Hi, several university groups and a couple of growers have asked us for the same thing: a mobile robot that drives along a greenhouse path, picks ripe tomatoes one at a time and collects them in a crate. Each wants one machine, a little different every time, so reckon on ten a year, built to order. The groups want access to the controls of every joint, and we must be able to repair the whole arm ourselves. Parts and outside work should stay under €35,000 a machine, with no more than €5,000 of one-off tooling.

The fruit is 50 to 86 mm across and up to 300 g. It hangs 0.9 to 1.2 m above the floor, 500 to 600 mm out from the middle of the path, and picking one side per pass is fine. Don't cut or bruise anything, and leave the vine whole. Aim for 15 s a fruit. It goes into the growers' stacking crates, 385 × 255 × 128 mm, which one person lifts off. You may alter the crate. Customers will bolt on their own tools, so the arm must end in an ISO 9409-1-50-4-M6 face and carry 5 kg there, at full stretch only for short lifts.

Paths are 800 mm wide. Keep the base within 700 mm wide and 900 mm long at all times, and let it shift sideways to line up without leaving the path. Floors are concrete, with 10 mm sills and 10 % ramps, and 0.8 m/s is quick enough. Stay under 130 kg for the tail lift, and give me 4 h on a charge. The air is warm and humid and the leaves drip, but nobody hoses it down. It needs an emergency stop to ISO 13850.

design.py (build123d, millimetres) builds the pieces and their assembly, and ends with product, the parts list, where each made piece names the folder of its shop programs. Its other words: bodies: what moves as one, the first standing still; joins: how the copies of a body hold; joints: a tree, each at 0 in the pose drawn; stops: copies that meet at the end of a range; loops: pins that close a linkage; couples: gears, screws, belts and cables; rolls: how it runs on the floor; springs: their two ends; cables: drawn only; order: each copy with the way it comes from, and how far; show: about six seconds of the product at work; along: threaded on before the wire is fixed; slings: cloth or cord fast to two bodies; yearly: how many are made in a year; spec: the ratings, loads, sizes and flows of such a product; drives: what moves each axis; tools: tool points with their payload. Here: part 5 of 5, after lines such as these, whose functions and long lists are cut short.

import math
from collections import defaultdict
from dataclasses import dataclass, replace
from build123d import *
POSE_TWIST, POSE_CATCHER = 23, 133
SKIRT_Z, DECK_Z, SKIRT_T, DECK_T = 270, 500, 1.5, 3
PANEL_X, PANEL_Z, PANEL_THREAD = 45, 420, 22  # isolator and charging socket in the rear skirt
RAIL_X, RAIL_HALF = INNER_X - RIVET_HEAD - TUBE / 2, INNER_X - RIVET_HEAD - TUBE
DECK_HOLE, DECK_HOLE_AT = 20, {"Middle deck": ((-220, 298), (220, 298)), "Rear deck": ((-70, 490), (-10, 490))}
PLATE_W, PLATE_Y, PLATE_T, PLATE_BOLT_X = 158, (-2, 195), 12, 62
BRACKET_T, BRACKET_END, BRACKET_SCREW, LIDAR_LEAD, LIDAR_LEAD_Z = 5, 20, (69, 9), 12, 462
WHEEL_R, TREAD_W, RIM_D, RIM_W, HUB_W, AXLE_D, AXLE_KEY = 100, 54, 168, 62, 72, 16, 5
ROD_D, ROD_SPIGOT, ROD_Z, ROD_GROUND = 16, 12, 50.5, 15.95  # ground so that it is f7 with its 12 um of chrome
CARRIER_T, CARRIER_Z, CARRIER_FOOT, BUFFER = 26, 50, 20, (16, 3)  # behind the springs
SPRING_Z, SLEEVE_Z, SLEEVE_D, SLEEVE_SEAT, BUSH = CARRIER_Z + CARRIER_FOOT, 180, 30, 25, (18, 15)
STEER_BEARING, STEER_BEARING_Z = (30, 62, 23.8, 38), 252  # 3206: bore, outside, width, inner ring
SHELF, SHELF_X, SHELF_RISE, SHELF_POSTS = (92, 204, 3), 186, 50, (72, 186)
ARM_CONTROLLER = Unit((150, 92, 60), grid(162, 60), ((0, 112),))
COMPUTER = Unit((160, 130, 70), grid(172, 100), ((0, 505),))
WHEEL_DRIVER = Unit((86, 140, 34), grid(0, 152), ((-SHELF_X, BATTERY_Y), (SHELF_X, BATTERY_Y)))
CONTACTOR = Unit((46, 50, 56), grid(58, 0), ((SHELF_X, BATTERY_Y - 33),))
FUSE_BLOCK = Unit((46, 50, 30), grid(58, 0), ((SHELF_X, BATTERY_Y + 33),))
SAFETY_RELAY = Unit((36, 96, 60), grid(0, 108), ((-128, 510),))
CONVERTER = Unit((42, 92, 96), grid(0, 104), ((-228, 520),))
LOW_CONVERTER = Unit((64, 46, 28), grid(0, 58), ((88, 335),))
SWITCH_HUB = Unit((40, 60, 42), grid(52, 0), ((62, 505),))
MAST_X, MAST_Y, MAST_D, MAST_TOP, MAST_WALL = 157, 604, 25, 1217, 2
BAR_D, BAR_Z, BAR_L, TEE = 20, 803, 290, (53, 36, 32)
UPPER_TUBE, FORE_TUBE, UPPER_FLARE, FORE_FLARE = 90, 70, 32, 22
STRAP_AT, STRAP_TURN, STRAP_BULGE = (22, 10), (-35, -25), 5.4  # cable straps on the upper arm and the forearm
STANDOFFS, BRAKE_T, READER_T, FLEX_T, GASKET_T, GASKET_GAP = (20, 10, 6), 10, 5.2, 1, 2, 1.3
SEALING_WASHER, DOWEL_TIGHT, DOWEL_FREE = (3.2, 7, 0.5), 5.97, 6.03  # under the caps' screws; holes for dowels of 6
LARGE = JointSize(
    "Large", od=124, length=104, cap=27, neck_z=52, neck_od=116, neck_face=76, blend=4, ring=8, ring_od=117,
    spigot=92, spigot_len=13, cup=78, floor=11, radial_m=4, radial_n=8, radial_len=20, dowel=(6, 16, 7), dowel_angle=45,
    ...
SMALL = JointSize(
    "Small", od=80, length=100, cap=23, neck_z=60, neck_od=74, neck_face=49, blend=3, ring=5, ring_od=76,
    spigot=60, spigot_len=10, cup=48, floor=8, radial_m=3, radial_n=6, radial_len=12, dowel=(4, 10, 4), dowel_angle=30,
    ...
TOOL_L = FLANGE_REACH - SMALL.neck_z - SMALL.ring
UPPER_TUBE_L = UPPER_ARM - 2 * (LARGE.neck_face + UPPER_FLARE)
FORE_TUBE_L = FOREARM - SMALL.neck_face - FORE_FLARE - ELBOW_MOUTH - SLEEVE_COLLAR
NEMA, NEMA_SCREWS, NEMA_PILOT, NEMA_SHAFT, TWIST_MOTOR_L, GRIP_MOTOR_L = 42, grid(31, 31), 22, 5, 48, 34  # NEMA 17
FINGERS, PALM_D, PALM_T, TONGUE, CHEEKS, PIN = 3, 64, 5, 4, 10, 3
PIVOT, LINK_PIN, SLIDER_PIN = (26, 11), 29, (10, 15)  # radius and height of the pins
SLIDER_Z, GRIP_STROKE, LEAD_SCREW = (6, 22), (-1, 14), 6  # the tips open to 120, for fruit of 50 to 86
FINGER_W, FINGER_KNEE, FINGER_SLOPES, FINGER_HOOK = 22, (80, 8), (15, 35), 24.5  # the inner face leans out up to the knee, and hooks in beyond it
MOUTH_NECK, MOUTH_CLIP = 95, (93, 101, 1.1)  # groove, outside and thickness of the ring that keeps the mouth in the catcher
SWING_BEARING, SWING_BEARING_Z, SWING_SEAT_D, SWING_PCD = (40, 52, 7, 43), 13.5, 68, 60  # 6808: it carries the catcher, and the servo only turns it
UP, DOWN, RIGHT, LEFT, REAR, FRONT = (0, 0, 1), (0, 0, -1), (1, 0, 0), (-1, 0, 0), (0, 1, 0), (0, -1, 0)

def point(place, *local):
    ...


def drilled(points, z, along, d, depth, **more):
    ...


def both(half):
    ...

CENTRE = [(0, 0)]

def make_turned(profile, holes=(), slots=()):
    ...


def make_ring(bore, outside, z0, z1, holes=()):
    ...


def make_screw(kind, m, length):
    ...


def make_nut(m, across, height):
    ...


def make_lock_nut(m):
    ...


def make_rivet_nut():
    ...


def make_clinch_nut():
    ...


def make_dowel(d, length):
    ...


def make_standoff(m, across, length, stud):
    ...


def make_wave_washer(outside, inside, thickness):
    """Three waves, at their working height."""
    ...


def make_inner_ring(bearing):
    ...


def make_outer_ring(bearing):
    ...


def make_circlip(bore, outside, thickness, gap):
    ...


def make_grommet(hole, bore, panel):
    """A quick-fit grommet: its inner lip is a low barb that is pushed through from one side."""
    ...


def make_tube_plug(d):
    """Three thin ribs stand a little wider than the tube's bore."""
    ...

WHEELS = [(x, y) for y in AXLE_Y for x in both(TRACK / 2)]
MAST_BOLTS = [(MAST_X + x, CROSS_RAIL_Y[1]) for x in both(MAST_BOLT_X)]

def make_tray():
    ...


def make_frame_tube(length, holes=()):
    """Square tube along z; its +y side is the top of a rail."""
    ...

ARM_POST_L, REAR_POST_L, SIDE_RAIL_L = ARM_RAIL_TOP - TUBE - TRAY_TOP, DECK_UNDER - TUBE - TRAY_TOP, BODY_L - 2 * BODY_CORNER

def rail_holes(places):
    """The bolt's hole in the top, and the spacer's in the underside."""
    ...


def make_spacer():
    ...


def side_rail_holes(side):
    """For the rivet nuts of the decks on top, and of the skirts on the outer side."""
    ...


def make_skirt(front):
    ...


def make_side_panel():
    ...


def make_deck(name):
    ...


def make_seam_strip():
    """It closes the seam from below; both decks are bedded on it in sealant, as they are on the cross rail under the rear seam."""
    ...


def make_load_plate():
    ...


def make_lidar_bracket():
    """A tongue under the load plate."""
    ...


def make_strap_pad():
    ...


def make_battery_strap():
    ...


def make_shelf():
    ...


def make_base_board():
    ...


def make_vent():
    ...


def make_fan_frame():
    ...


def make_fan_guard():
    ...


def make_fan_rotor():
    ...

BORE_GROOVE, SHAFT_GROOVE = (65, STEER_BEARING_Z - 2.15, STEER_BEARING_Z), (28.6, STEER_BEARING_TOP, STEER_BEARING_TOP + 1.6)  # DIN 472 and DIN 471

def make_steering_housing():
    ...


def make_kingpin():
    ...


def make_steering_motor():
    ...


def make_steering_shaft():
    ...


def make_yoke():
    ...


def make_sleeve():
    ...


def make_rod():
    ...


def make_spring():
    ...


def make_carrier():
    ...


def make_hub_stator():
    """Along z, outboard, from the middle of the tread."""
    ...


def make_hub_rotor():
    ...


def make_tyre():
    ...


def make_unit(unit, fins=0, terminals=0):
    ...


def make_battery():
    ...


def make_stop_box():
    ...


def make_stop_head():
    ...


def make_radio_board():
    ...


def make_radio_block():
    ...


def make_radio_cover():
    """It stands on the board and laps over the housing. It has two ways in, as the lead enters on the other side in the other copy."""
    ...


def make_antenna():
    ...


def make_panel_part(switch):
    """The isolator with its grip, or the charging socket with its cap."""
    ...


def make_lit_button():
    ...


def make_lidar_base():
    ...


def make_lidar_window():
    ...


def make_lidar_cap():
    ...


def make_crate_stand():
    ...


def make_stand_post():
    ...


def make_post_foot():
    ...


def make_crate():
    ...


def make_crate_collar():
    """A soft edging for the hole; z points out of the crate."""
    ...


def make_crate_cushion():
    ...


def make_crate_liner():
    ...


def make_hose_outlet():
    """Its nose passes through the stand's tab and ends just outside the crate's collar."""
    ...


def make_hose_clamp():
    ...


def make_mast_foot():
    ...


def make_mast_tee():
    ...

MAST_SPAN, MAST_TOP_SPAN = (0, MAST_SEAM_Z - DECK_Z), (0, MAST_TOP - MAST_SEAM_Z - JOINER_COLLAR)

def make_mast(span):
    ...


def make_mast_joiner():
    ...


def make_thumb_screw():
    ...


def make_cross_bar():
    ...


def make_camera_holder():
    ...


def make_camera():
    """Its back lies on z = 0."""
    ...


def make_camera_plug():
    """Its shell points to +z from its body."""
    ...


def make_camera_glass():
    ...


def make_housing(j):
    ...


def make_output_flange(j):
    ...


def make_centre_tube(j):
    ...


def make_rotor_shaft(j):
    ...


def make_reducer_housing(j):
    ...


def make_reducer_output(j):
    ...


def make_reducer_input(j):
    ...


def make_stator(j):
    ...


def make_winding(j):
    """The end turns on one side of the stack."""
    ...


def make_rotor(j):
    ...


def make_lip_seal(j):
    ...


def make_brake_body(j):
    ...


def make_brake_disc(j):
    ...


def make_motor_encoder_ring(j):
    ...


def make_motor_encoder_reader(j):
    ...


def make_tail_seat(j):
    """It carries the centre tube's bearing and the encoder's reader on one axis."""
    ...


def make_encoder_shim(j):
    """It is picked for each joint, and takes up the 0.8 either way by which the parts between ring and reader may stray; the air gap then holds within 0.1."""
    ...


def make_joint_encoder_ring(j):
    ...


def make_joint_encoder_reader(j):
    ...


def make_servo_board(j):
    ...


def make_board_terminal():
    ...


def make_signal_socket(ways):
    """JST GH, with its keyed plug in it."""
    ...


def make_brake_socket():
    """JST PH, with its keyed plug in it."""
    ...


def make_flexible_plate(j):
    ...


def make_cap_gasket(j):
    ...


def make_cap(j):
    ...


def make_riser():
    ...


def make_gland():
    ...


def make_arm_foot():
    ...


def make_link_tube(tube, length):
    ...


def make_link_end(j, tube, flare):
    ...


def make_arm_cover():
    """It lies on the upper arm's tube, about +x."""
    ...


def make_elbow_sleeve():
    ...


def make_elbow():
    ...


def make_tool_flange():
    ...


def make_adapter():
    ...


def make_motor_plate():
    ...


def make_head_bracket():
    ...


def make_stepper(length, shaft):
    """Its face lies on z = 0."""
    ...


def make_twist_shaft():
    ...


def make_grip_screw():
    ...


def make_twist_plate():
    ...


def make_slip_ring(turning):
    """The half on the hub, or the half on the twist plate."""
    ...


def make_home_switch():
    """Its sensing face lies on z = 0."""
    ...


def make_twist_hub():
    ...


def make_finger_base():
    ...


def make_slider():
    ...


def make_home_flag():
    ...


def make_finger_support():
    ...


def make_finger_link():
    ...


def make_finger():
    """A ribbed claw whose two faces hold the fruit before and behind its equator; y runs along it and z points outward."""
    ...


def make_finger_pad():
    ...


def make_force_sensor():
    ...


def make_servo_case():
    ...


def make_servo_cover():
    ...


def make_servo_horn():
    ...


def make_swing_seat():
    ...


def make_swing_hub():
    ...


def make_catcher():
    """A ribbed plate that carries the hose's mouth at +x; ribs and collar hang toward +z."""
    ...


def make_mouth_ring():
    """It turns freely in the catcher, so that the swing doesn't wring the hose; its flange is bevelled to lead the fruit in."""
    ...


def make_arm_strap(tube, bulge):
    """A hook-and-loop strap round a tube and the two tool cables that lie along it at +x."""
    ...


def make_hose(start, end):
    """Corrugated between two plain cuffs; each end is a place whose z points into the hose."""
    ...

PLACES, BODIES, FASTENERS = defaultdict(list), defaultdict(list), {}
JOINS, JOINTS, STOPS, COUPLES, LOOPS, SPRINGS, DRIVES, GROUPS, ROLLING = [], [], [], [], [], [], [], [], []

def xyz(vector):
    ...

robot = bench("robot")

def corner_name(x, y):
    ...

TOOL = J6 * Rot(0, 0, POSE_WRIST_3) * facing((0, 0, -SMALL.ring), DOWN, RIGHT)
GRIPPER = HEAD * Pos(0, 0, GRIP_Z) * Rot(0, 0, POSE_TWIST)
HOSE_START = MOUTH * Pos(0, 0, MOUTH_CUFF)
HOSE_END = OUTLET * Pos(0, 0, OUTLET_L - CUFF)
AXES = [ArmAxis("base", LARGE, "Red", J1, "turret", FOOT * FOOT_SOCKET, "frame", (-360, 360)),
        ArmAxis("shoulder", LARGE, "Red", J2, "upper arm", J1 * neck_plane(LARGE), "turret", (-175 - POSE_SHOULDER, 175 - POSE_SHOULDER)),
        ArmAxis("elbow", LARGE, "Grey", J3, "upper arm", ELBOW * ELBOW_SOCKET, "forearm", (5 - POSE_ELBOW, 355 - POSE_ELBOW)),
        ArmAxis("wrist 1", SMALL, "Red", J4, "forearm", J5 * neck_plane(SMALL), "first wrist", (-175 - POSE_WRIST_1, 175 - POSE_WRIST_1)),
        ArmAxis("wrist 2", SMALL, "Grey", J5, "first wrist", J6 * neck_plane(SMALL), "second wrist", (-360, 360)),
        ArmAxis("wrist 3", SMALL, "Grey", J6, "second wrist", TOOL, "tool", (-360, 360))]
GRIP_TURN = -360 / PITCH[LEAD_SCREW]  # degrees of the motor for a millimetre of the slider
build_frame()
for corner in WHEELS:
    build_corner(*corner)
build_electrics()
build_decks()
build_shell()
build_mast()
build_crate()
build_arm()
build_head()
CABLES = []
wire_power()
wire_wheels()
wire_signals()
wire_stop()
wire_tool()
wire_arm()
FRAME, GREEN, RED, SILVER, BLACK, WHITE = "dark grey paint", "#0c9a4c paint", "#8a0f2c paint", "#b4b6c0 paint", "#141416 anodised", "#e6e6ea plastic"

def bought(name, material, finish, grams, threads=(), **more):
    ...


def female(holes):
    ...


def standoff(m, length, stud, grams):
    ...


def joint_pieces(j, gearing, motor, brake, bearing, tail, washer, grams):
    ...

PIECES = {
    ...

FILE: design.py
    "Three-way socket": bought("JST PH socket with plug, rated 100 V, 3 ways of 2 A", "PA6", WHITE, 0.5),
    "Five-way socket": bought("JST GH socket with plug, 5 ways of 1 A", "PA6", WHITE, 0.3),
    "Standoff M3x6": standoff(3, STANDOFFS[2], 6, 1.4),
    "Standoff M3x10": standoff(3, STANDOFFS[1], 6, 2.2),
    "Standoff M3x20": standoff(3, STANDOFFS[0], 6, 4.5),
    "Standoff M4x50": standoff(4, SHELF_RISE, 8, 18),
    "Rivet nut M4": bought("blind rivet nut M4, reduced head, sheet 0.5-3, steel", "zinc steel", "zinc steel", 1.1, female(drilled(CENTRE, -5.5, DOWN, 4, 4.5))),
    "Clinch nut M4": {"bought": "CLINCH M4"},
    "Sealing washer": {"bought": "NYLON M3"},
    "Lock nut M3": {"bought": "ISO10511 M3"},
    "Lock nut M4": {"bought": "ISO10511 M4"},
    "Lock nut M6": {"bought": "ISO7040 M6"},
    "Lock nut M8": {"bought": "ISO7040 M8"},
    **joint_pieces(LARGE, 25, "wound for 3400 rpm, 1.4 N m at 11 A, 3.9 N m peak", "2 N m 8 W", 6805, 6803, "37, 31 inside, 0.4 thick, 60 N",
                   (1428, 420, 130, 164, 84, 120, 12, 170, 30, 12, 9, 6, 3)),
    **joint_pieces(SMALL, "17, cup set in a housing of 73,", "wound for 4000 rpm, 0.5 N m at 5.5 A, 1.4 N m peak", "0.6 N m 5 W", 6803, 6801, "26, 21.4 inside, 0.3 thick, 40 N",
                   (500, 160, 60, 68, 35, 54, 5, 78, 15, 8, 4, 4, 2.4)),
    **FASTENERS}
for name, piece in PIECES.items():
    if "folder" in piece:
        piece["folder"] = piece["folder"] or name.lower().replace(" ", "_")


OPEN, GRIPPED = 13.3 * GRIP_TURN, 2.4 * GRIP_TURN  # wide open, and on a fruit of 70


def arm(*angles):
    return {axis.name: angle for axis, angle in zip(AXES, angles)}


def placed(name, piece):
    return [place * piece for place in PLACES[name]]


if __name__ == "__main__":
    assembly = Compound(children=[
        *placed("Tray", make_tray()),  # Tray
        *placed("Front post", make_frame_tube(ARM_POST_L)),  # Front post
        *placed("Rear post", make_frame_tube(REAR_POST_L)),  # Rear post
        *placed("Arm rail", make_frame_tube(2 * RAIL_HALF, rail_holes(both(PLATE_BOLT_X)))),  # Arm rail
        *placed("Cross rail", make_frame_tube(2 * RAIL_HALF)),  # Cross rail
        *placed("Mast rail", make_frame_tube(2 * RAIL_HALF, rail_holes([x for x, _ in MAST_BOLTS]))),  # Mast rail
        *placed("Left rail", make_frame_tube(SIDE_RAIL_L, side_rail_holes(-1))),  # Left rail
        *placed("Right rail", make_frame_tube(SIDE_RAIL_L, side_rail_holes(1))),  # Right rail
        *placed("Spacer", make_spacer()),  # Spacer
        *placed("Front skirt", make_skirt(True)),  # Front skirt
        *placed("Rear skirt", make_skirt(False)),  # Rear skirt
        *placed("Side panel", make_side_panel()),  # Side panel
        *placed("Front deck", make_deck("Front deck")),  # Front deck
        *placed("Middle deck", make_deck("Middle deck")),  # Middle deck
        *placed("Rear deck", make_deck("Rear deck")),  # Rear deck
        *placed("Seam strip", make_seam_strip()),  # Seam strip
        *placed("Load plate", make_load_plate()),  # Load plate
        *placed("Lidar bracket", make_lidar_bracket()),  # Lidar bracket
        *placed("Battery strap", make_battery_strap()),  # Battery strap
        *placed("Strap pad", make_strap_pad()),  # Strap pad
        *placed("Shelf", make_shelf()),  # Shelf
        *placed("Base board", make_base_board()),  # Base board
        *placed("Steering housing", make_steering_housing()),  # Steering housing
        *placed("Kingpin", make_kingpin()),  # Kingpin
        *placed("Yoke", make_yoke()),  # Yoke
        *placed("Guide sleeve", make_sleeve()),  # Guide sleeve
        *placed("Guide rod", make_rod()),  # Guide rod
        *placed("Spring", make_spring()),  # Spring
        *placed("Wheel carrier", make_carrier()),  # Wheel carrier
        *placed("Crate stand", make_crate_stand()),  # Crate stand
        *placed("Stand post", make_stand_post()),  # Stand post
        *placed("Post foot", make_post_foot()),  # Post foot
        *placed("Radio cover", make_radio_cover()),  # Radio cover
        *placed("Crate liner", make_crate_liner()),  # Crate liner
        *placed("Crate cushion", make_crate_cushion()),  # Crate cushion
        *placed("Hose outlet", make_hose_outlet()),  # Hose outlet
        *placed("Mast foot", make_mast_foot()),  # Mast foot
        *placed("Mast", make_mast(MAST_SPAN)),  # Mast
        *placed("Mast joiner", make_mast_joiner()),  # Mast joiner
        *placed("Mast top", make_mast(MAST_TOP_SPAN)),  # Mast top
        *placed("Mast tee", make_mast_tee()),  # Mast tee
        *placed("Cross bar", make_cross_bar()),  # Cross bar
        *placed("Camera holder", make_camera_holder()),  # Camera holder
        *placed("Riser", make_riser()),  # Riser
        *placed("Arm foot", make_arm_foot()),  # Arm foot
        *placed("Red large housing", make_housing(LARGE)),  # Red large housing
        *placed("Grey large housing", make_housing(LARGE)),  # Grey large housing
        *placed("Red small housing", make_housing(SMALL)),  # Red small housing
        *placed("Grey small housing", make_housing(SMALL)),  # Grey small housing
        *placed("Upper arm tube", make_link_tube(UPPER_TUBE, UPPER_TUBE_L)),  # Upper arm tube
        *placed("Upper arm end", make_link_end(LARGE, UPPER_TUBE, UPPER_FLARE)),  # Upper arm end
        *placed("Arm cover", make_arm_cover()),  # Arm cover
        *placed("Elbow", make_elbow()),  # Elbow
        *placed("Elbow sleeve", make_elbow_sleeve()),  # Elbow sleeve
        *placed("Forearm tube", make_link_tube(FORE_TUBE, FORE_TUBE_L)),  # Forearm tube
        *placed("Forearm end", make_link_end(SMALL, FORE_TUBE, FORE_FLARE)),  # Forearm end
        *placed("Tool flange", make_tool_flange()),  # Tool flange
        *placed("Head adapter", make_adapter()),  # Head adapter
        *placed("Motor plate", make_motor_plate()),  # Motor plate
        *placed("Head bracket", make_head_bracket()),  # Head bracket
        *placed("Twist plate", make_twist_plate()),  # Twist plate
        *placed("Twist hub", make_twist_hub()),  # Twist hub
        *placed("Finger base", make_finger_base()),  # Finger base
        *placed("Slider", make_slider()),  # Slider
        *placed("Home flag", make_home_flag()),  # Home flag
        *placed("Finger link", make_finger_link()),  # Finger link
        *placed("Finger support", make_finger_support()),  # Finger support
        *placed("Finger", make_finger()),  # Finger
        *placed("Finger pad", make_finger_pad()),  # Finger pad
        *placed("Swing seat", make_swing_seat()),  # Swing seat
        *placed("Swing hub", make_swing_hub()),  # Swing hub
        *placed("Catcher", make_catcher()),  # Catcher
        *placed("Mouth ring", make_mouth_ring()),  # Mouth ring
        *placed("Mouth clip", make_circlip(MOUTH_CLIP[0] + 0.04, *MOUTH_CLIP[1:], 4)),  # Mouth clip
        *placed("Steering bearing outer ring", make_outer_ring(STEER_BEARING)),  # Steering bearing outer ring
        *placed("Steering bearing inner ring", make_inner_ring(STEER_BEARING)),  # Steering bearing inner ring
        *placed("Bore circlip", make_circlip(55, BORE_GROOVE[0] - 0.06, 2, 8)),  # Bore circlip
        *placed("Shaft circlip", make_circlip(SHAFT_GROOVE[0] + 0.04, 36, 1.5, 4)),  # Shaft circlip
        *placed("Steering motor", make_steering_motor()),  # Steering motor
        *placed("Steering motor shaft", make_steering_shaft()),  # Steering motor shaft
        *placed("Guide bush", make_ring(ROD_D + 0.02, BUSH[0], 0, BUSH[1])),  # Guide bush
        *placed("Stop washer", make_ring(8.4, 24, 0, 2)),  # Stop washer
        *placed("Buffer", make_turned([(0, 0), (0, -BUFFER[1]), (6.7, -BUFFER[1]), (BUFFER[0] / 2, 0)])),  # Buffer
        *placed("Hub motor stator", make_hub_stator()),  # Hub motor stator
        *placed("Hub motor rotor", make_hub_rotor()),  # Hub motor rotor
        *placed("Tyre", make_tyre()),  # Tyre
        *placed("Axle nut", make_nut(AXLE_D, 24, 8)),  # Axle nut
        *placed("Battery", make_battery()),  # Battery
        *placed("Arm controller", make_unit(ARM_CONTROLLER, fins=11)),  # Arm controller
        *placed("Computer", make_unit(COMPUTER, fins=15)),  # Computer
        *placed("Wheel driver", make_unit(WHEEL_DRIVER, terminals=5)),  # Wheel driver
        *placed("Contactor", make_unit(CONTACTOR, terminals=2)),  # Contactor
        *placed("Fuse block", make_unit(FUSE_BLOCK, terminals=5)),  # Fuse block
        *placed("Safety relay", make_unit(SAFETY_RELAY, terminals=3)),  # Safety relay
        *placed("Converter", make_unit(CONVERTER)),  # Converter
        *placed("Logic converter", make_unit(LOW_CONVERTER)),  # Logic converter
        *placed("Network switch", make_unit(SWITCH_HUB)),  # Network switch
        *placed("Stop box", make_stop_box()),  # Stop box
        *placed("Stop button", make_stop_head()),  # Stop button
        *placed("Radio board", make_radio_board()),  # Radio board
        *placed("Radio housing", make_radio_block()),  # Radio housing
        *placed("Antenna", make_antenna()),  # Antenna
        *placed("Deck grommet", make_grommet(DECK_HOLE, 15, DECK_T)),  # Deck grommet
        *placed("Skirt grommet", make_grommet(LIDAR_LEAD, 8, SKIRT_T)),  # Skirt grommet
        *placed("Bracket grommet", make_grommet(LIDAR_LEAD, 8, BRACKET_T)),  # Bracket grommet
        *placed("Mast plug", make_tube_plug(MAST_D)),  # Mast plug
        *placed("Bar plug", make_tube_plug(BAR_D)),  # Bar plug
        *placed("Vent", make_vent()),  # Vent
        *placed("Fan frame", make_fan_frame()),  # Fan frame
        *placed("Fan rotor", make_fan_rotor()),  # Fan rotor
        *placed("Fan guard", make_fan_guard()),  # Fan guard
        *placed("Isolator", make_panel_part(True)),  # Isolator
        *placed("Charging socket", make_panel_part(False)),  # Charging socket
        *placed("Lit button", make_lit_button()),  # Lit button
        *placed("Panel nut", make_nut(PANEL_THREAD, 27, 4)),  # Panel nut
        *placed("Lidar base", make_lidar_base()),  # Lidar base
        *placed("Lidar window", make_lidar_window()),  # Lidar window
        *placed("Lidar cap", make_lidar_cap()),  # Lidar cap
        *placed("Camera", make_camera()),  # Camera
        *placed("Camera glass", make_camera_glass()),  # Camera glass
        *placed("Camera plug", make_camera_plug()),  # Camera plug
        *placed("Thumb screw", make_thumb_screw()),  # Thumb screw
        *placed("Crate", make_crate()),  # Crate
        *placed("Crate collar", make_crate_collar()),  # Crate collar
        *placed("Hose", make_hose(HOSE_START, HOSE_END)),  # Hose
        *placed("Hose clamp", make_hose_clamp()),  # Hose clamp
        *placed("Upper arm strap", make_arm_strap(UPPER_TUBE, STRAP_BULGE)),  # Upper arm strap
        *placed("Forearm strap", make_arm_strap(FORE_TUBE, STRAP_BULGE)),  # Forearm strap
        *placed("Cable gland", make_gland()),  # Cable gland
        *placed("Servo case", make_servo_case()),  # Servo case
        *placed("Servo cover", make_servo_cover()),  # Servo cover
        *placed("Servo horn", make_servo_horn()),  # Servo horn
        *placed("Swing bearing outer ring", make_outer_ring(SWING_BEARING)),  # Swing bearing outer ring
        *placed("Swing bearing inner ring", make_inner_ring(SWING_BEARING)),  # Swing bearing inner ring

        *placed("Twist motor", make_stepper(TWIST_MOTOR_L, NEMA_SHAFT)),  # Twist motor
        *placed("Twist motor shaft", make_twist_shaft()),  # Twist motor shaft
        *placed("Grip motor", make_stepper(GRIP_MOTOR_L, LEAD_SCREW)),  # Grip motor
        *placed("Grip motor screw", make_grip_screw()),  # Grip motor screw
        *placed("Slip ring stator", make_slip_ring(False)),  # Slip ring stator
        *placed("Slip ring rotor", make_slip_ring(True)),  # Slip ring rotor
        *placed("Home switch", make_home_switch()),  # Home switch
        *placed("Force sensor", make_force_sensor()),  # Force sensor
        *placed("Finger pin", make_dowel(PIN, CHEEKS)),  # Finger pin
        *placed("Dowel 4x10", make_dowel(*SMALL.dowel[:2])),  # Dowel 4x10
        *placed("Dowel 6x16", make_dowel(*LARGE.dowel[:2])),  # Dowel 6x16
        *placed("Dowel 6x50", make_dowel(6, 50)),  # Dowel 6x50
        *placed("Insert M5", make_ring(5, 6, -6, 0)),  # Insert M5
        *placed("Board terminal", make_board_terminal()),  # Board terminal
        *placed("Two-way socket", make_signal_socket(2)),  # Two-way socket
        *placed("Three-way socket", make_brake_socket()),  # Three-way socket
        *placed("Five-way socket", make_signal_socket(5)),  # Five-way socket
        *placed("Standoff M3x6", make_standoff(3, 5.5, STANDOFFS[2], 6)),  # Standoff M3x6
        *placed("Standoff M3x10", make_standoff(3, 5.5, STANDOFFS[1], 6)),  # Standoff M3x10
        *placed("Standoff M3x20", make_standoff(3, 5.5, STANDOFFS[0], 6)),  # Standoff M3x20
        *placed("Standoff M4x50", make_standoff(4, 7, SHELF_RISE, 8)),  # Standoff M4x50
        *placed("Rivet nut M4", make_rivet_nut()),  # Rivet nut M4
        *placed("Clinch nut M4", make_clinch_nut()),  # Clinch nut M4
        *placed("Sealing washer", make_ring(*SEALING_WASHER[:2], 0, SEALING_WASHER[2])),  # Sealing washer
        *placed("Lock nut M3", make_lock_nut(3)),  # Lock nut M3
        *placed("Lock nut M4", make_lock_nut(4)),  # Lock nut M4
        *placed("Lock nut M6", make_lock_nut(6)),  # Lock nut M6
        *placed("Lock nut M8", make_lock_nut(8)),  # Lock nut M8
        *placed("Large output flange", make_output_flange(LARGE)),  # Large output flange
        *placed("Large centre tube", make_centre_tube(LARGE)),  # Large centre tube
        *placed("Large tail seat", make_tail_seat(LARGE)),  # Large tail seat
        *placed("Large rotor shaft", make_rotor_shaft(LARGE)),  # Large rotor shaft
        *placed("Large servo board", make_servo_board(LARGE)),  # Large servo board
        *placed("Large flexible plate", make_flexible_plate(LARGE)),  # Large flexible plate
        *placed("Large cap gasket", make_cap_gasket(LARGE)),  # Large cap gasket
        *placed("Large cap", make_cap(LARGE)),  # Large cap
        *placed("Large reducer housing", make_reducer_housing(LARGE)),  # Large reducer housing
        *placed("Large reducer output", make_reducer_output(LARGE)),  # Large reducer output
        *placed("Large reducer input", make_reducer_input(LARGE)),  # Large reducer input
        *placed("Large stator", make_stator(LARGE)),  # Large stator
        *placed("Large winding", make_winding(LARGE)),  # Large winding
        *placed("Large rotor", make_rotor(LARGE)),  # Large rotor
        *placed("Large bearing outer ring", make_outer_ring(LARGE.bearing)),  # Large bearing outer ring
        *placed("Large bearing inner ring", make_inner_ring(LARGE.bearing)),  # Large bearing inner ring
        *placed("Large wave washer", make_wave_washer(LARGE.bearing_seat, 31, 0.4)),  # Large wave washer
        *placed("Large tail bearing outer ring", make_outer_ring(LARGE.tail)),  # Large tail bearing outer ring
        *placed("Large tail bearing inner ring", make_inner_ring(LARGE.tail)),  # Large tail bearing inner ring
        *placed("Large lip seal", make_lip_seal(LARGE)),  # Large lip seal
        *placed("Large brake body", make_brake_body(LARGE)),  # Large brake body
        *placed("Large brake disc", make_brake_disc(LARGE)),  # Large brake disc
        *placed("Large motor encoder ring", make_motor_encoder_ring(LARGE)),  # Large motor encoder ring
        *placed("Large motor encoder reader", make_motor_encoder_reader(LARGE)),  # Large motor encoder reader
        *placed("Large encoder shim", make_encoder_shim(LARGE)),  # Large encoder shim
        *placed("Large joint encoder ring", make_joint_encoder_ring(LARGE)),  # Large joint encoder ring
        *placed("Large joint encoder reader", make_joint_encoder_reader(LARGE)),  # Large joint encoder reader
        *placed("Small output flange", make_output_flange(SMALL)),  # Small output flange
        *placed("Small centre tube", make_centre_tube(SMALL)),  # Small centre tube
        *placed("Small tail seat", make_tail_seat(SMALL)),  # Small tail seat
        *placed("Small rotor shaft", make_rotor_shaft(SMALL)),  # Small rotor shaft
        *placed("Small servo board", make_servo_board(SMALL)),  # Small servo board
        *placed("Small flexible plate", make_flexible_plate(SMALL)),  # Small flexible plate
        *placed("Small cap gasket", make_cap_gasket(SMALL)),  # Small cap gasket
        *placed("Small cap", make_cap(SMALL)),  # Small cap
        *placed("Small reducer housing", make_reducer_housing(SMALL)),  # Small reducer housing
        *placed("Small reducer output", make_reducer_output(SMALL)),  # Small reducer output
        *placed("Small reducer input", make_reducer_input(SMALL)),  # Small reducer input
        *placed("Small stator", make_stator(SMALL)),  # Small stator
        *placed("Small winding", make_winding(SMALL)),  # Small winding
        *placed("Small rotor", make_rotor(SMALL)),  # Small rotor
        *placed("Small bearing outer ring", make_outer_ring(SMALL.bearing)),  # Small bearing outer ring
        *placed("Small bearing inner ring", make_inner_ring(SMALL.bearing)),  # Small bearing inner ring
        *placed("Small wave washer", make_wave_washer(SMALL.bearing_seat, 21.4, 0.3)),  # Small wave washer
        *placed("Small tail bearing outer ring", make_outer_ring(SMALL.tail)),  # Small tail bearing outer ring
        *placed("Small tail bearing inner ring", make_inner_ring(SMALL.tail)),  # Small tail bearing inner ring
        *placed("Small lip seal", make_lip_seal(SMALL)),  # Small lip seal
        *placed("Small brake body", make_brake_body(SMALL)),  # Small brake body
        *placed("Small brake disc", make_brake_disc(SMALL)),  # Small brake disc
        *placed("Small motor encoder ring", make_motor_encoder_ring(SMALL)),  # Small motor encoder ring
        *placed("Small motor encoder reader", make_motor_encoder_reader(SMALL)),  # Small motor encoder reader
        *placed("Small encoder shim", make_encoder_shim(SMALL)),  # Small encoder shim
        *placed("Small joint encoder ring", make_joint_encoder_ring(SMALL)),  # Small joint encoder ring
        *placed("Small joint encoder reader", make_joint_encoder_reader(SMALL)),  # Small joint encoder reader
        *placed("Button screw M3x6", make_screw("Button screw", 3, 6)),  # Button screw M3x6
        *placed("Button screw M3x12", make_screw("Button screw", 3, 12)),  # Button screw M3x12
        *placed("Button screw M4x6", make_screw("Button screw", 4, 6)),  # Button screw M4x6
        *placed("Button screw M4x8", make_screw("Button screw", 4, 8)),  # Button screw M4x8
        *placed("Button screw M4x12", make_screw("Button screw", 4, 12)),  # Button screw M4x12
        *placed("Button screw M4x14", make_screw("Button screw", 4, 14)),  # Button screw M4x14
        *placed("Button screw M4x30", make_screw("Button screw", 4, 30)),  # Button screw M4x30
        *placed("Button screw M4x35", make_screw("Button screw", 4, 35)),  # Button screw M4x35
        *placed("Button screw M5x12", make_screw("Button screw", 5, 12)),  # Button screw M5x12
        *placed("Button screw M5x18", make_screw("Button screw", 5, 18)),  # Button screw M5x18
        *placed("Button screw M8x16", make_screw("Button screw", 8, 16)),  # Button screw M8x16
        *placed("Cap screw M2x6", make_screw("Cap screw", 2, 6)),  # Cap screw M2x6
        *placed("Cap screw M2.5x8", make_screw("Cap screw", 2.5, 8)),  # Cap screw M2.5x8
        *placed("Cap screw M2.5x10", make_screw("Cap screw", 2.5, 10)),  # Cap screw M2.5x10
        *placed("Cap screw M2.5x12", make_screw("Cap screw", 2.5, 12)),  # Cap screw M2.5x12
        *placed("Cap screw M2.5x20", make_screw("Cap screw", 2.5, 20)),  # Cap screw M2.5x20
        *placed("Cap screw M3x6", make_screw("Cap screw", 3, 6)),  # Cap screw M3x6
        *placed("Cap screw M3x8", make_screw("Cap screw", 3, 8)),  # Cap screw M3x8
        *placed("Cap screw M3x12", make_screw("Cap screw", 3, 12)),  # Cap screw M3x12
        *placed("Cap screw M3x16", make_screw("Cap screw", 3, 16)),  # Cap screw M3x16
        *placed("Cap screw M3x20", make_screw("Cap screw", 3, 20)),  # Cap screw M3x20
        *placed("Cap screw M3x45", make_screw("Cap screw", 3, 45)),  # Cap screw M3x45
        *placed("Cap screw M4x6", make_screw("Cap screw", 4, 6)),  # Cap screw M4x6
        *placed("Cap screw M4x10", make_screw("Cap screw", 4, 10)),  # Cap screw M4x10
        *placed("Cap screw M4x12", make_screw("Cap screw", 4, 12)),  # Cap screw M4x12
        *placed("Cap screw M4x16", make_screw("Cap screw", 4, 16)),  # Cap screw M4x16
        *placed("Cap screw M5x16", make_screw("Cap screw", 5, 16)),  # Cap screw M5x16
        *placed("Cap screw M6x12", make_screw("Cap screw", 6, 12)),  # Cap screw M6x12
        *placed("Cap screw M6x70", make_screw("Cap screw", 6, 70)),  # Cap screw M6x70
        *placed("Cap screw M8x25", make_screw("Cap screw", 8, 25)),  # Cap screw M8x25
        *placed("Cap screw M8x55", make_screw("Cap screw", 8, 55)),  # Cap screw M8x55
        *placed("Set screw M3x6", make_screw("Set screw", 3, 6)),  # Set screw M3x6
        *placed("Set screw M5x6", make_screw("Set screw", 5, 6)),  # Set screw M5x6
        *placed("Set screw M6x6", make_screw("Set screw", 6, 6)),  # Set screw M6x6
        *placed("Sunk screw M3x8", make_screw("Sunk screw", 3, 8)),  # Sunk screw M3x8
        *placed("Sunk screw M3x12", make_screw("Sunk screw", 3, 12)),  # Sunk screw M3x12
        *placed("Sunk screw M3x35", make_screw("Sunk screw", 3, 35)),  # Sunk screw M3x35
        *placed("Sunk screw M4x8", make_screw("Sunk screw", 4, 8)),  # Sunk screw M4x8
        *placed("Sunk screw M4x10", make_screw("Sunk screw", 4, 10)),  # Sunk screw M4x10
        *placed("Sunk screw M4x20", make_screw("Sunk screw", 4, 20)),  # Sunk screw M4x20
        *placed("Sunk screw M6x16", make_screw("Sunk screw", 6, 16)),  # Sunk screw M6x16
        *placed("Sunk screw M6x45", make_screw("Sunk screw", 6, 45)),  # Sunk screw M6x45
    ])

product = {
    "name": "Greenhouse tomato harvesting robot",
    "yearly": 10,
    "pieces": PIECES,
    "bodies": dict(BODIES),
    "joins": JOINS,
    "joints": JOINTS,
    "stops": STOPS,
    "loops": LOOPS,
    "couples": COUPLES,
    "springs": SPRINGS,
    "drives": DRIVES,  # stretched out with its full load, the shoulder bears 119 N m: over its rated torque, and three quarters of its peak; in picking it bears about 45
    "tools": [{"on": "Tool flange-1", "at": xyz(point(TOOL, 0, 0, TOOL_L)), "payload_kg": 3.5},  # the arm's 5 kg, less the head
              {"on": "Finger base-1", "at": xyz(point(GRIPPER, 0, 0, PIVOT[1] + FINGER_KNEE[0])), "payload_kg": 0.3}],  # a large tomato
    "rolls": {"along": list(FRONT), "wheels": ROLLING},
    "slings": [["Hose-1", "frame", "mouth"]],  # a corrugated hose that bends between crate and catcher
    # 48 V, 60 A: from the battery with its own fuse, through the isolator, to the fuse block's live bus.
    # 58 V, 10 A: from the charging socket to the battery's one-way port (15 A), which leaves the socket dead and the isolator's far side dead too.
    # 48 V, switched: from the live bus through the contactor to the fuse block's second bus: arm controller (20 A) and two wheel drivers (20 A each), and from these the steering motors.
    # 24 V, 8 A: converter, on the live bus (7.5 A). It feeds the computer, the base board, the safety relay and the logic converter.
    # 24 V, switched, 3 A: from the base board through the safety relay and back, to the two stepper drivers and the servo's 6 V converter.
    # 12 V, 5 A: logic converter to network switch and radios; the lidar takes 12 V and the camera 5 V by their cables to the computer.
    # Arm motors, brakes and both encoders of each joint: that joint's servo board, on 48 V and CAN from the arm controller by the grey cable and the wires in the centre tubes.
    # The large motors take 7 A at the joints' rated torque and 17 A at their peak, the small ones 3.5 and 8 A. The controller holds the sum from the bus to 20 A, by the speed;
    # the bus runs on terminals of 50 A and PTFE wires of 2.5 mm2 to the elbow and 1.5 mm2 beyond, which all bear more than its fuse.
    # Hub motors with their encoders and brakes: the wheel drivers, by the cables through the axles. Steering motors: their own drivers, on power and CAN from the wheel drivers.
    # Twist motor, grip motor (through the slip ring) and catcher servo (6 V): the base board's two stepper drivers and servo output, by the two black tool cables.
    # Both home switches and the force sensors: the base board's inputs, by the first tool cable. The six films, one under each pad, lie in parallel,
    # so that the input reads the whole squeeze whichever pads touch; the grip stops closing at 24 N, which is 8 N a finger.
    # Fans: the base board's fan switch.
    # Stop button: both contacts, with the charging socket's pilot, go to the safety relay. It cuts the head's 24 V at once, and has arm and wheels stop on a ramp;
    # after 1 s it drops the contactor and all brakes close. A lit button resets it, if the contactor's mirror contact is shut.
    # The ranges are the bare arm's. With hose and tool cables on, the controller keeps base, wrist 2 and wrist 3 within 90 degrees of this pose and wrist 1 within 120,
    # and the mouth within 850 of the outlet. It picks fruit of 50 to 86, and drives only with the arm drawn in, at 1 m/s2 at most.
    "cables": CABLES,
    "order": GROUPS + robot.steps,
    "show": [
        {"move": {"roll": 200, **arm(-14, 12, -16, 6, 10, -15), "grip": OPEN, "twist": 0, "catcher": 0}, "seconds": 1.4},
        {"move": arm(8, -10, 18, -10, -8, -40), "seconds": 0.6},
        {"move": {"grip": GRIPPED, "catcher": POSE_CATCHER, "mouth": -POSE_CATCHER}, "seconds": 1.1},
        {"move": {"twist": 240 - POSE_TWIST, **arm(4, -2, 6, -4, -4, -40)}, "seconds": 0.8},
        {"move": arm(36, -29, 95, 96, -20, -47), "seconds": 1},
        {"move": {"grip": OPEN}, "seconds": 1.1},
        {"move": {**arm(0, 0, 0, 0, 0, 0), "grip": 0, "twist": 0, "catcher": 0, "mouth": 0, **{f"{corner_name(*at)} steering": 25 for at in WHEELS}}, "seconds": 1.4}],
    "spec": {"grams": 118000,
             "volts": 48},
}
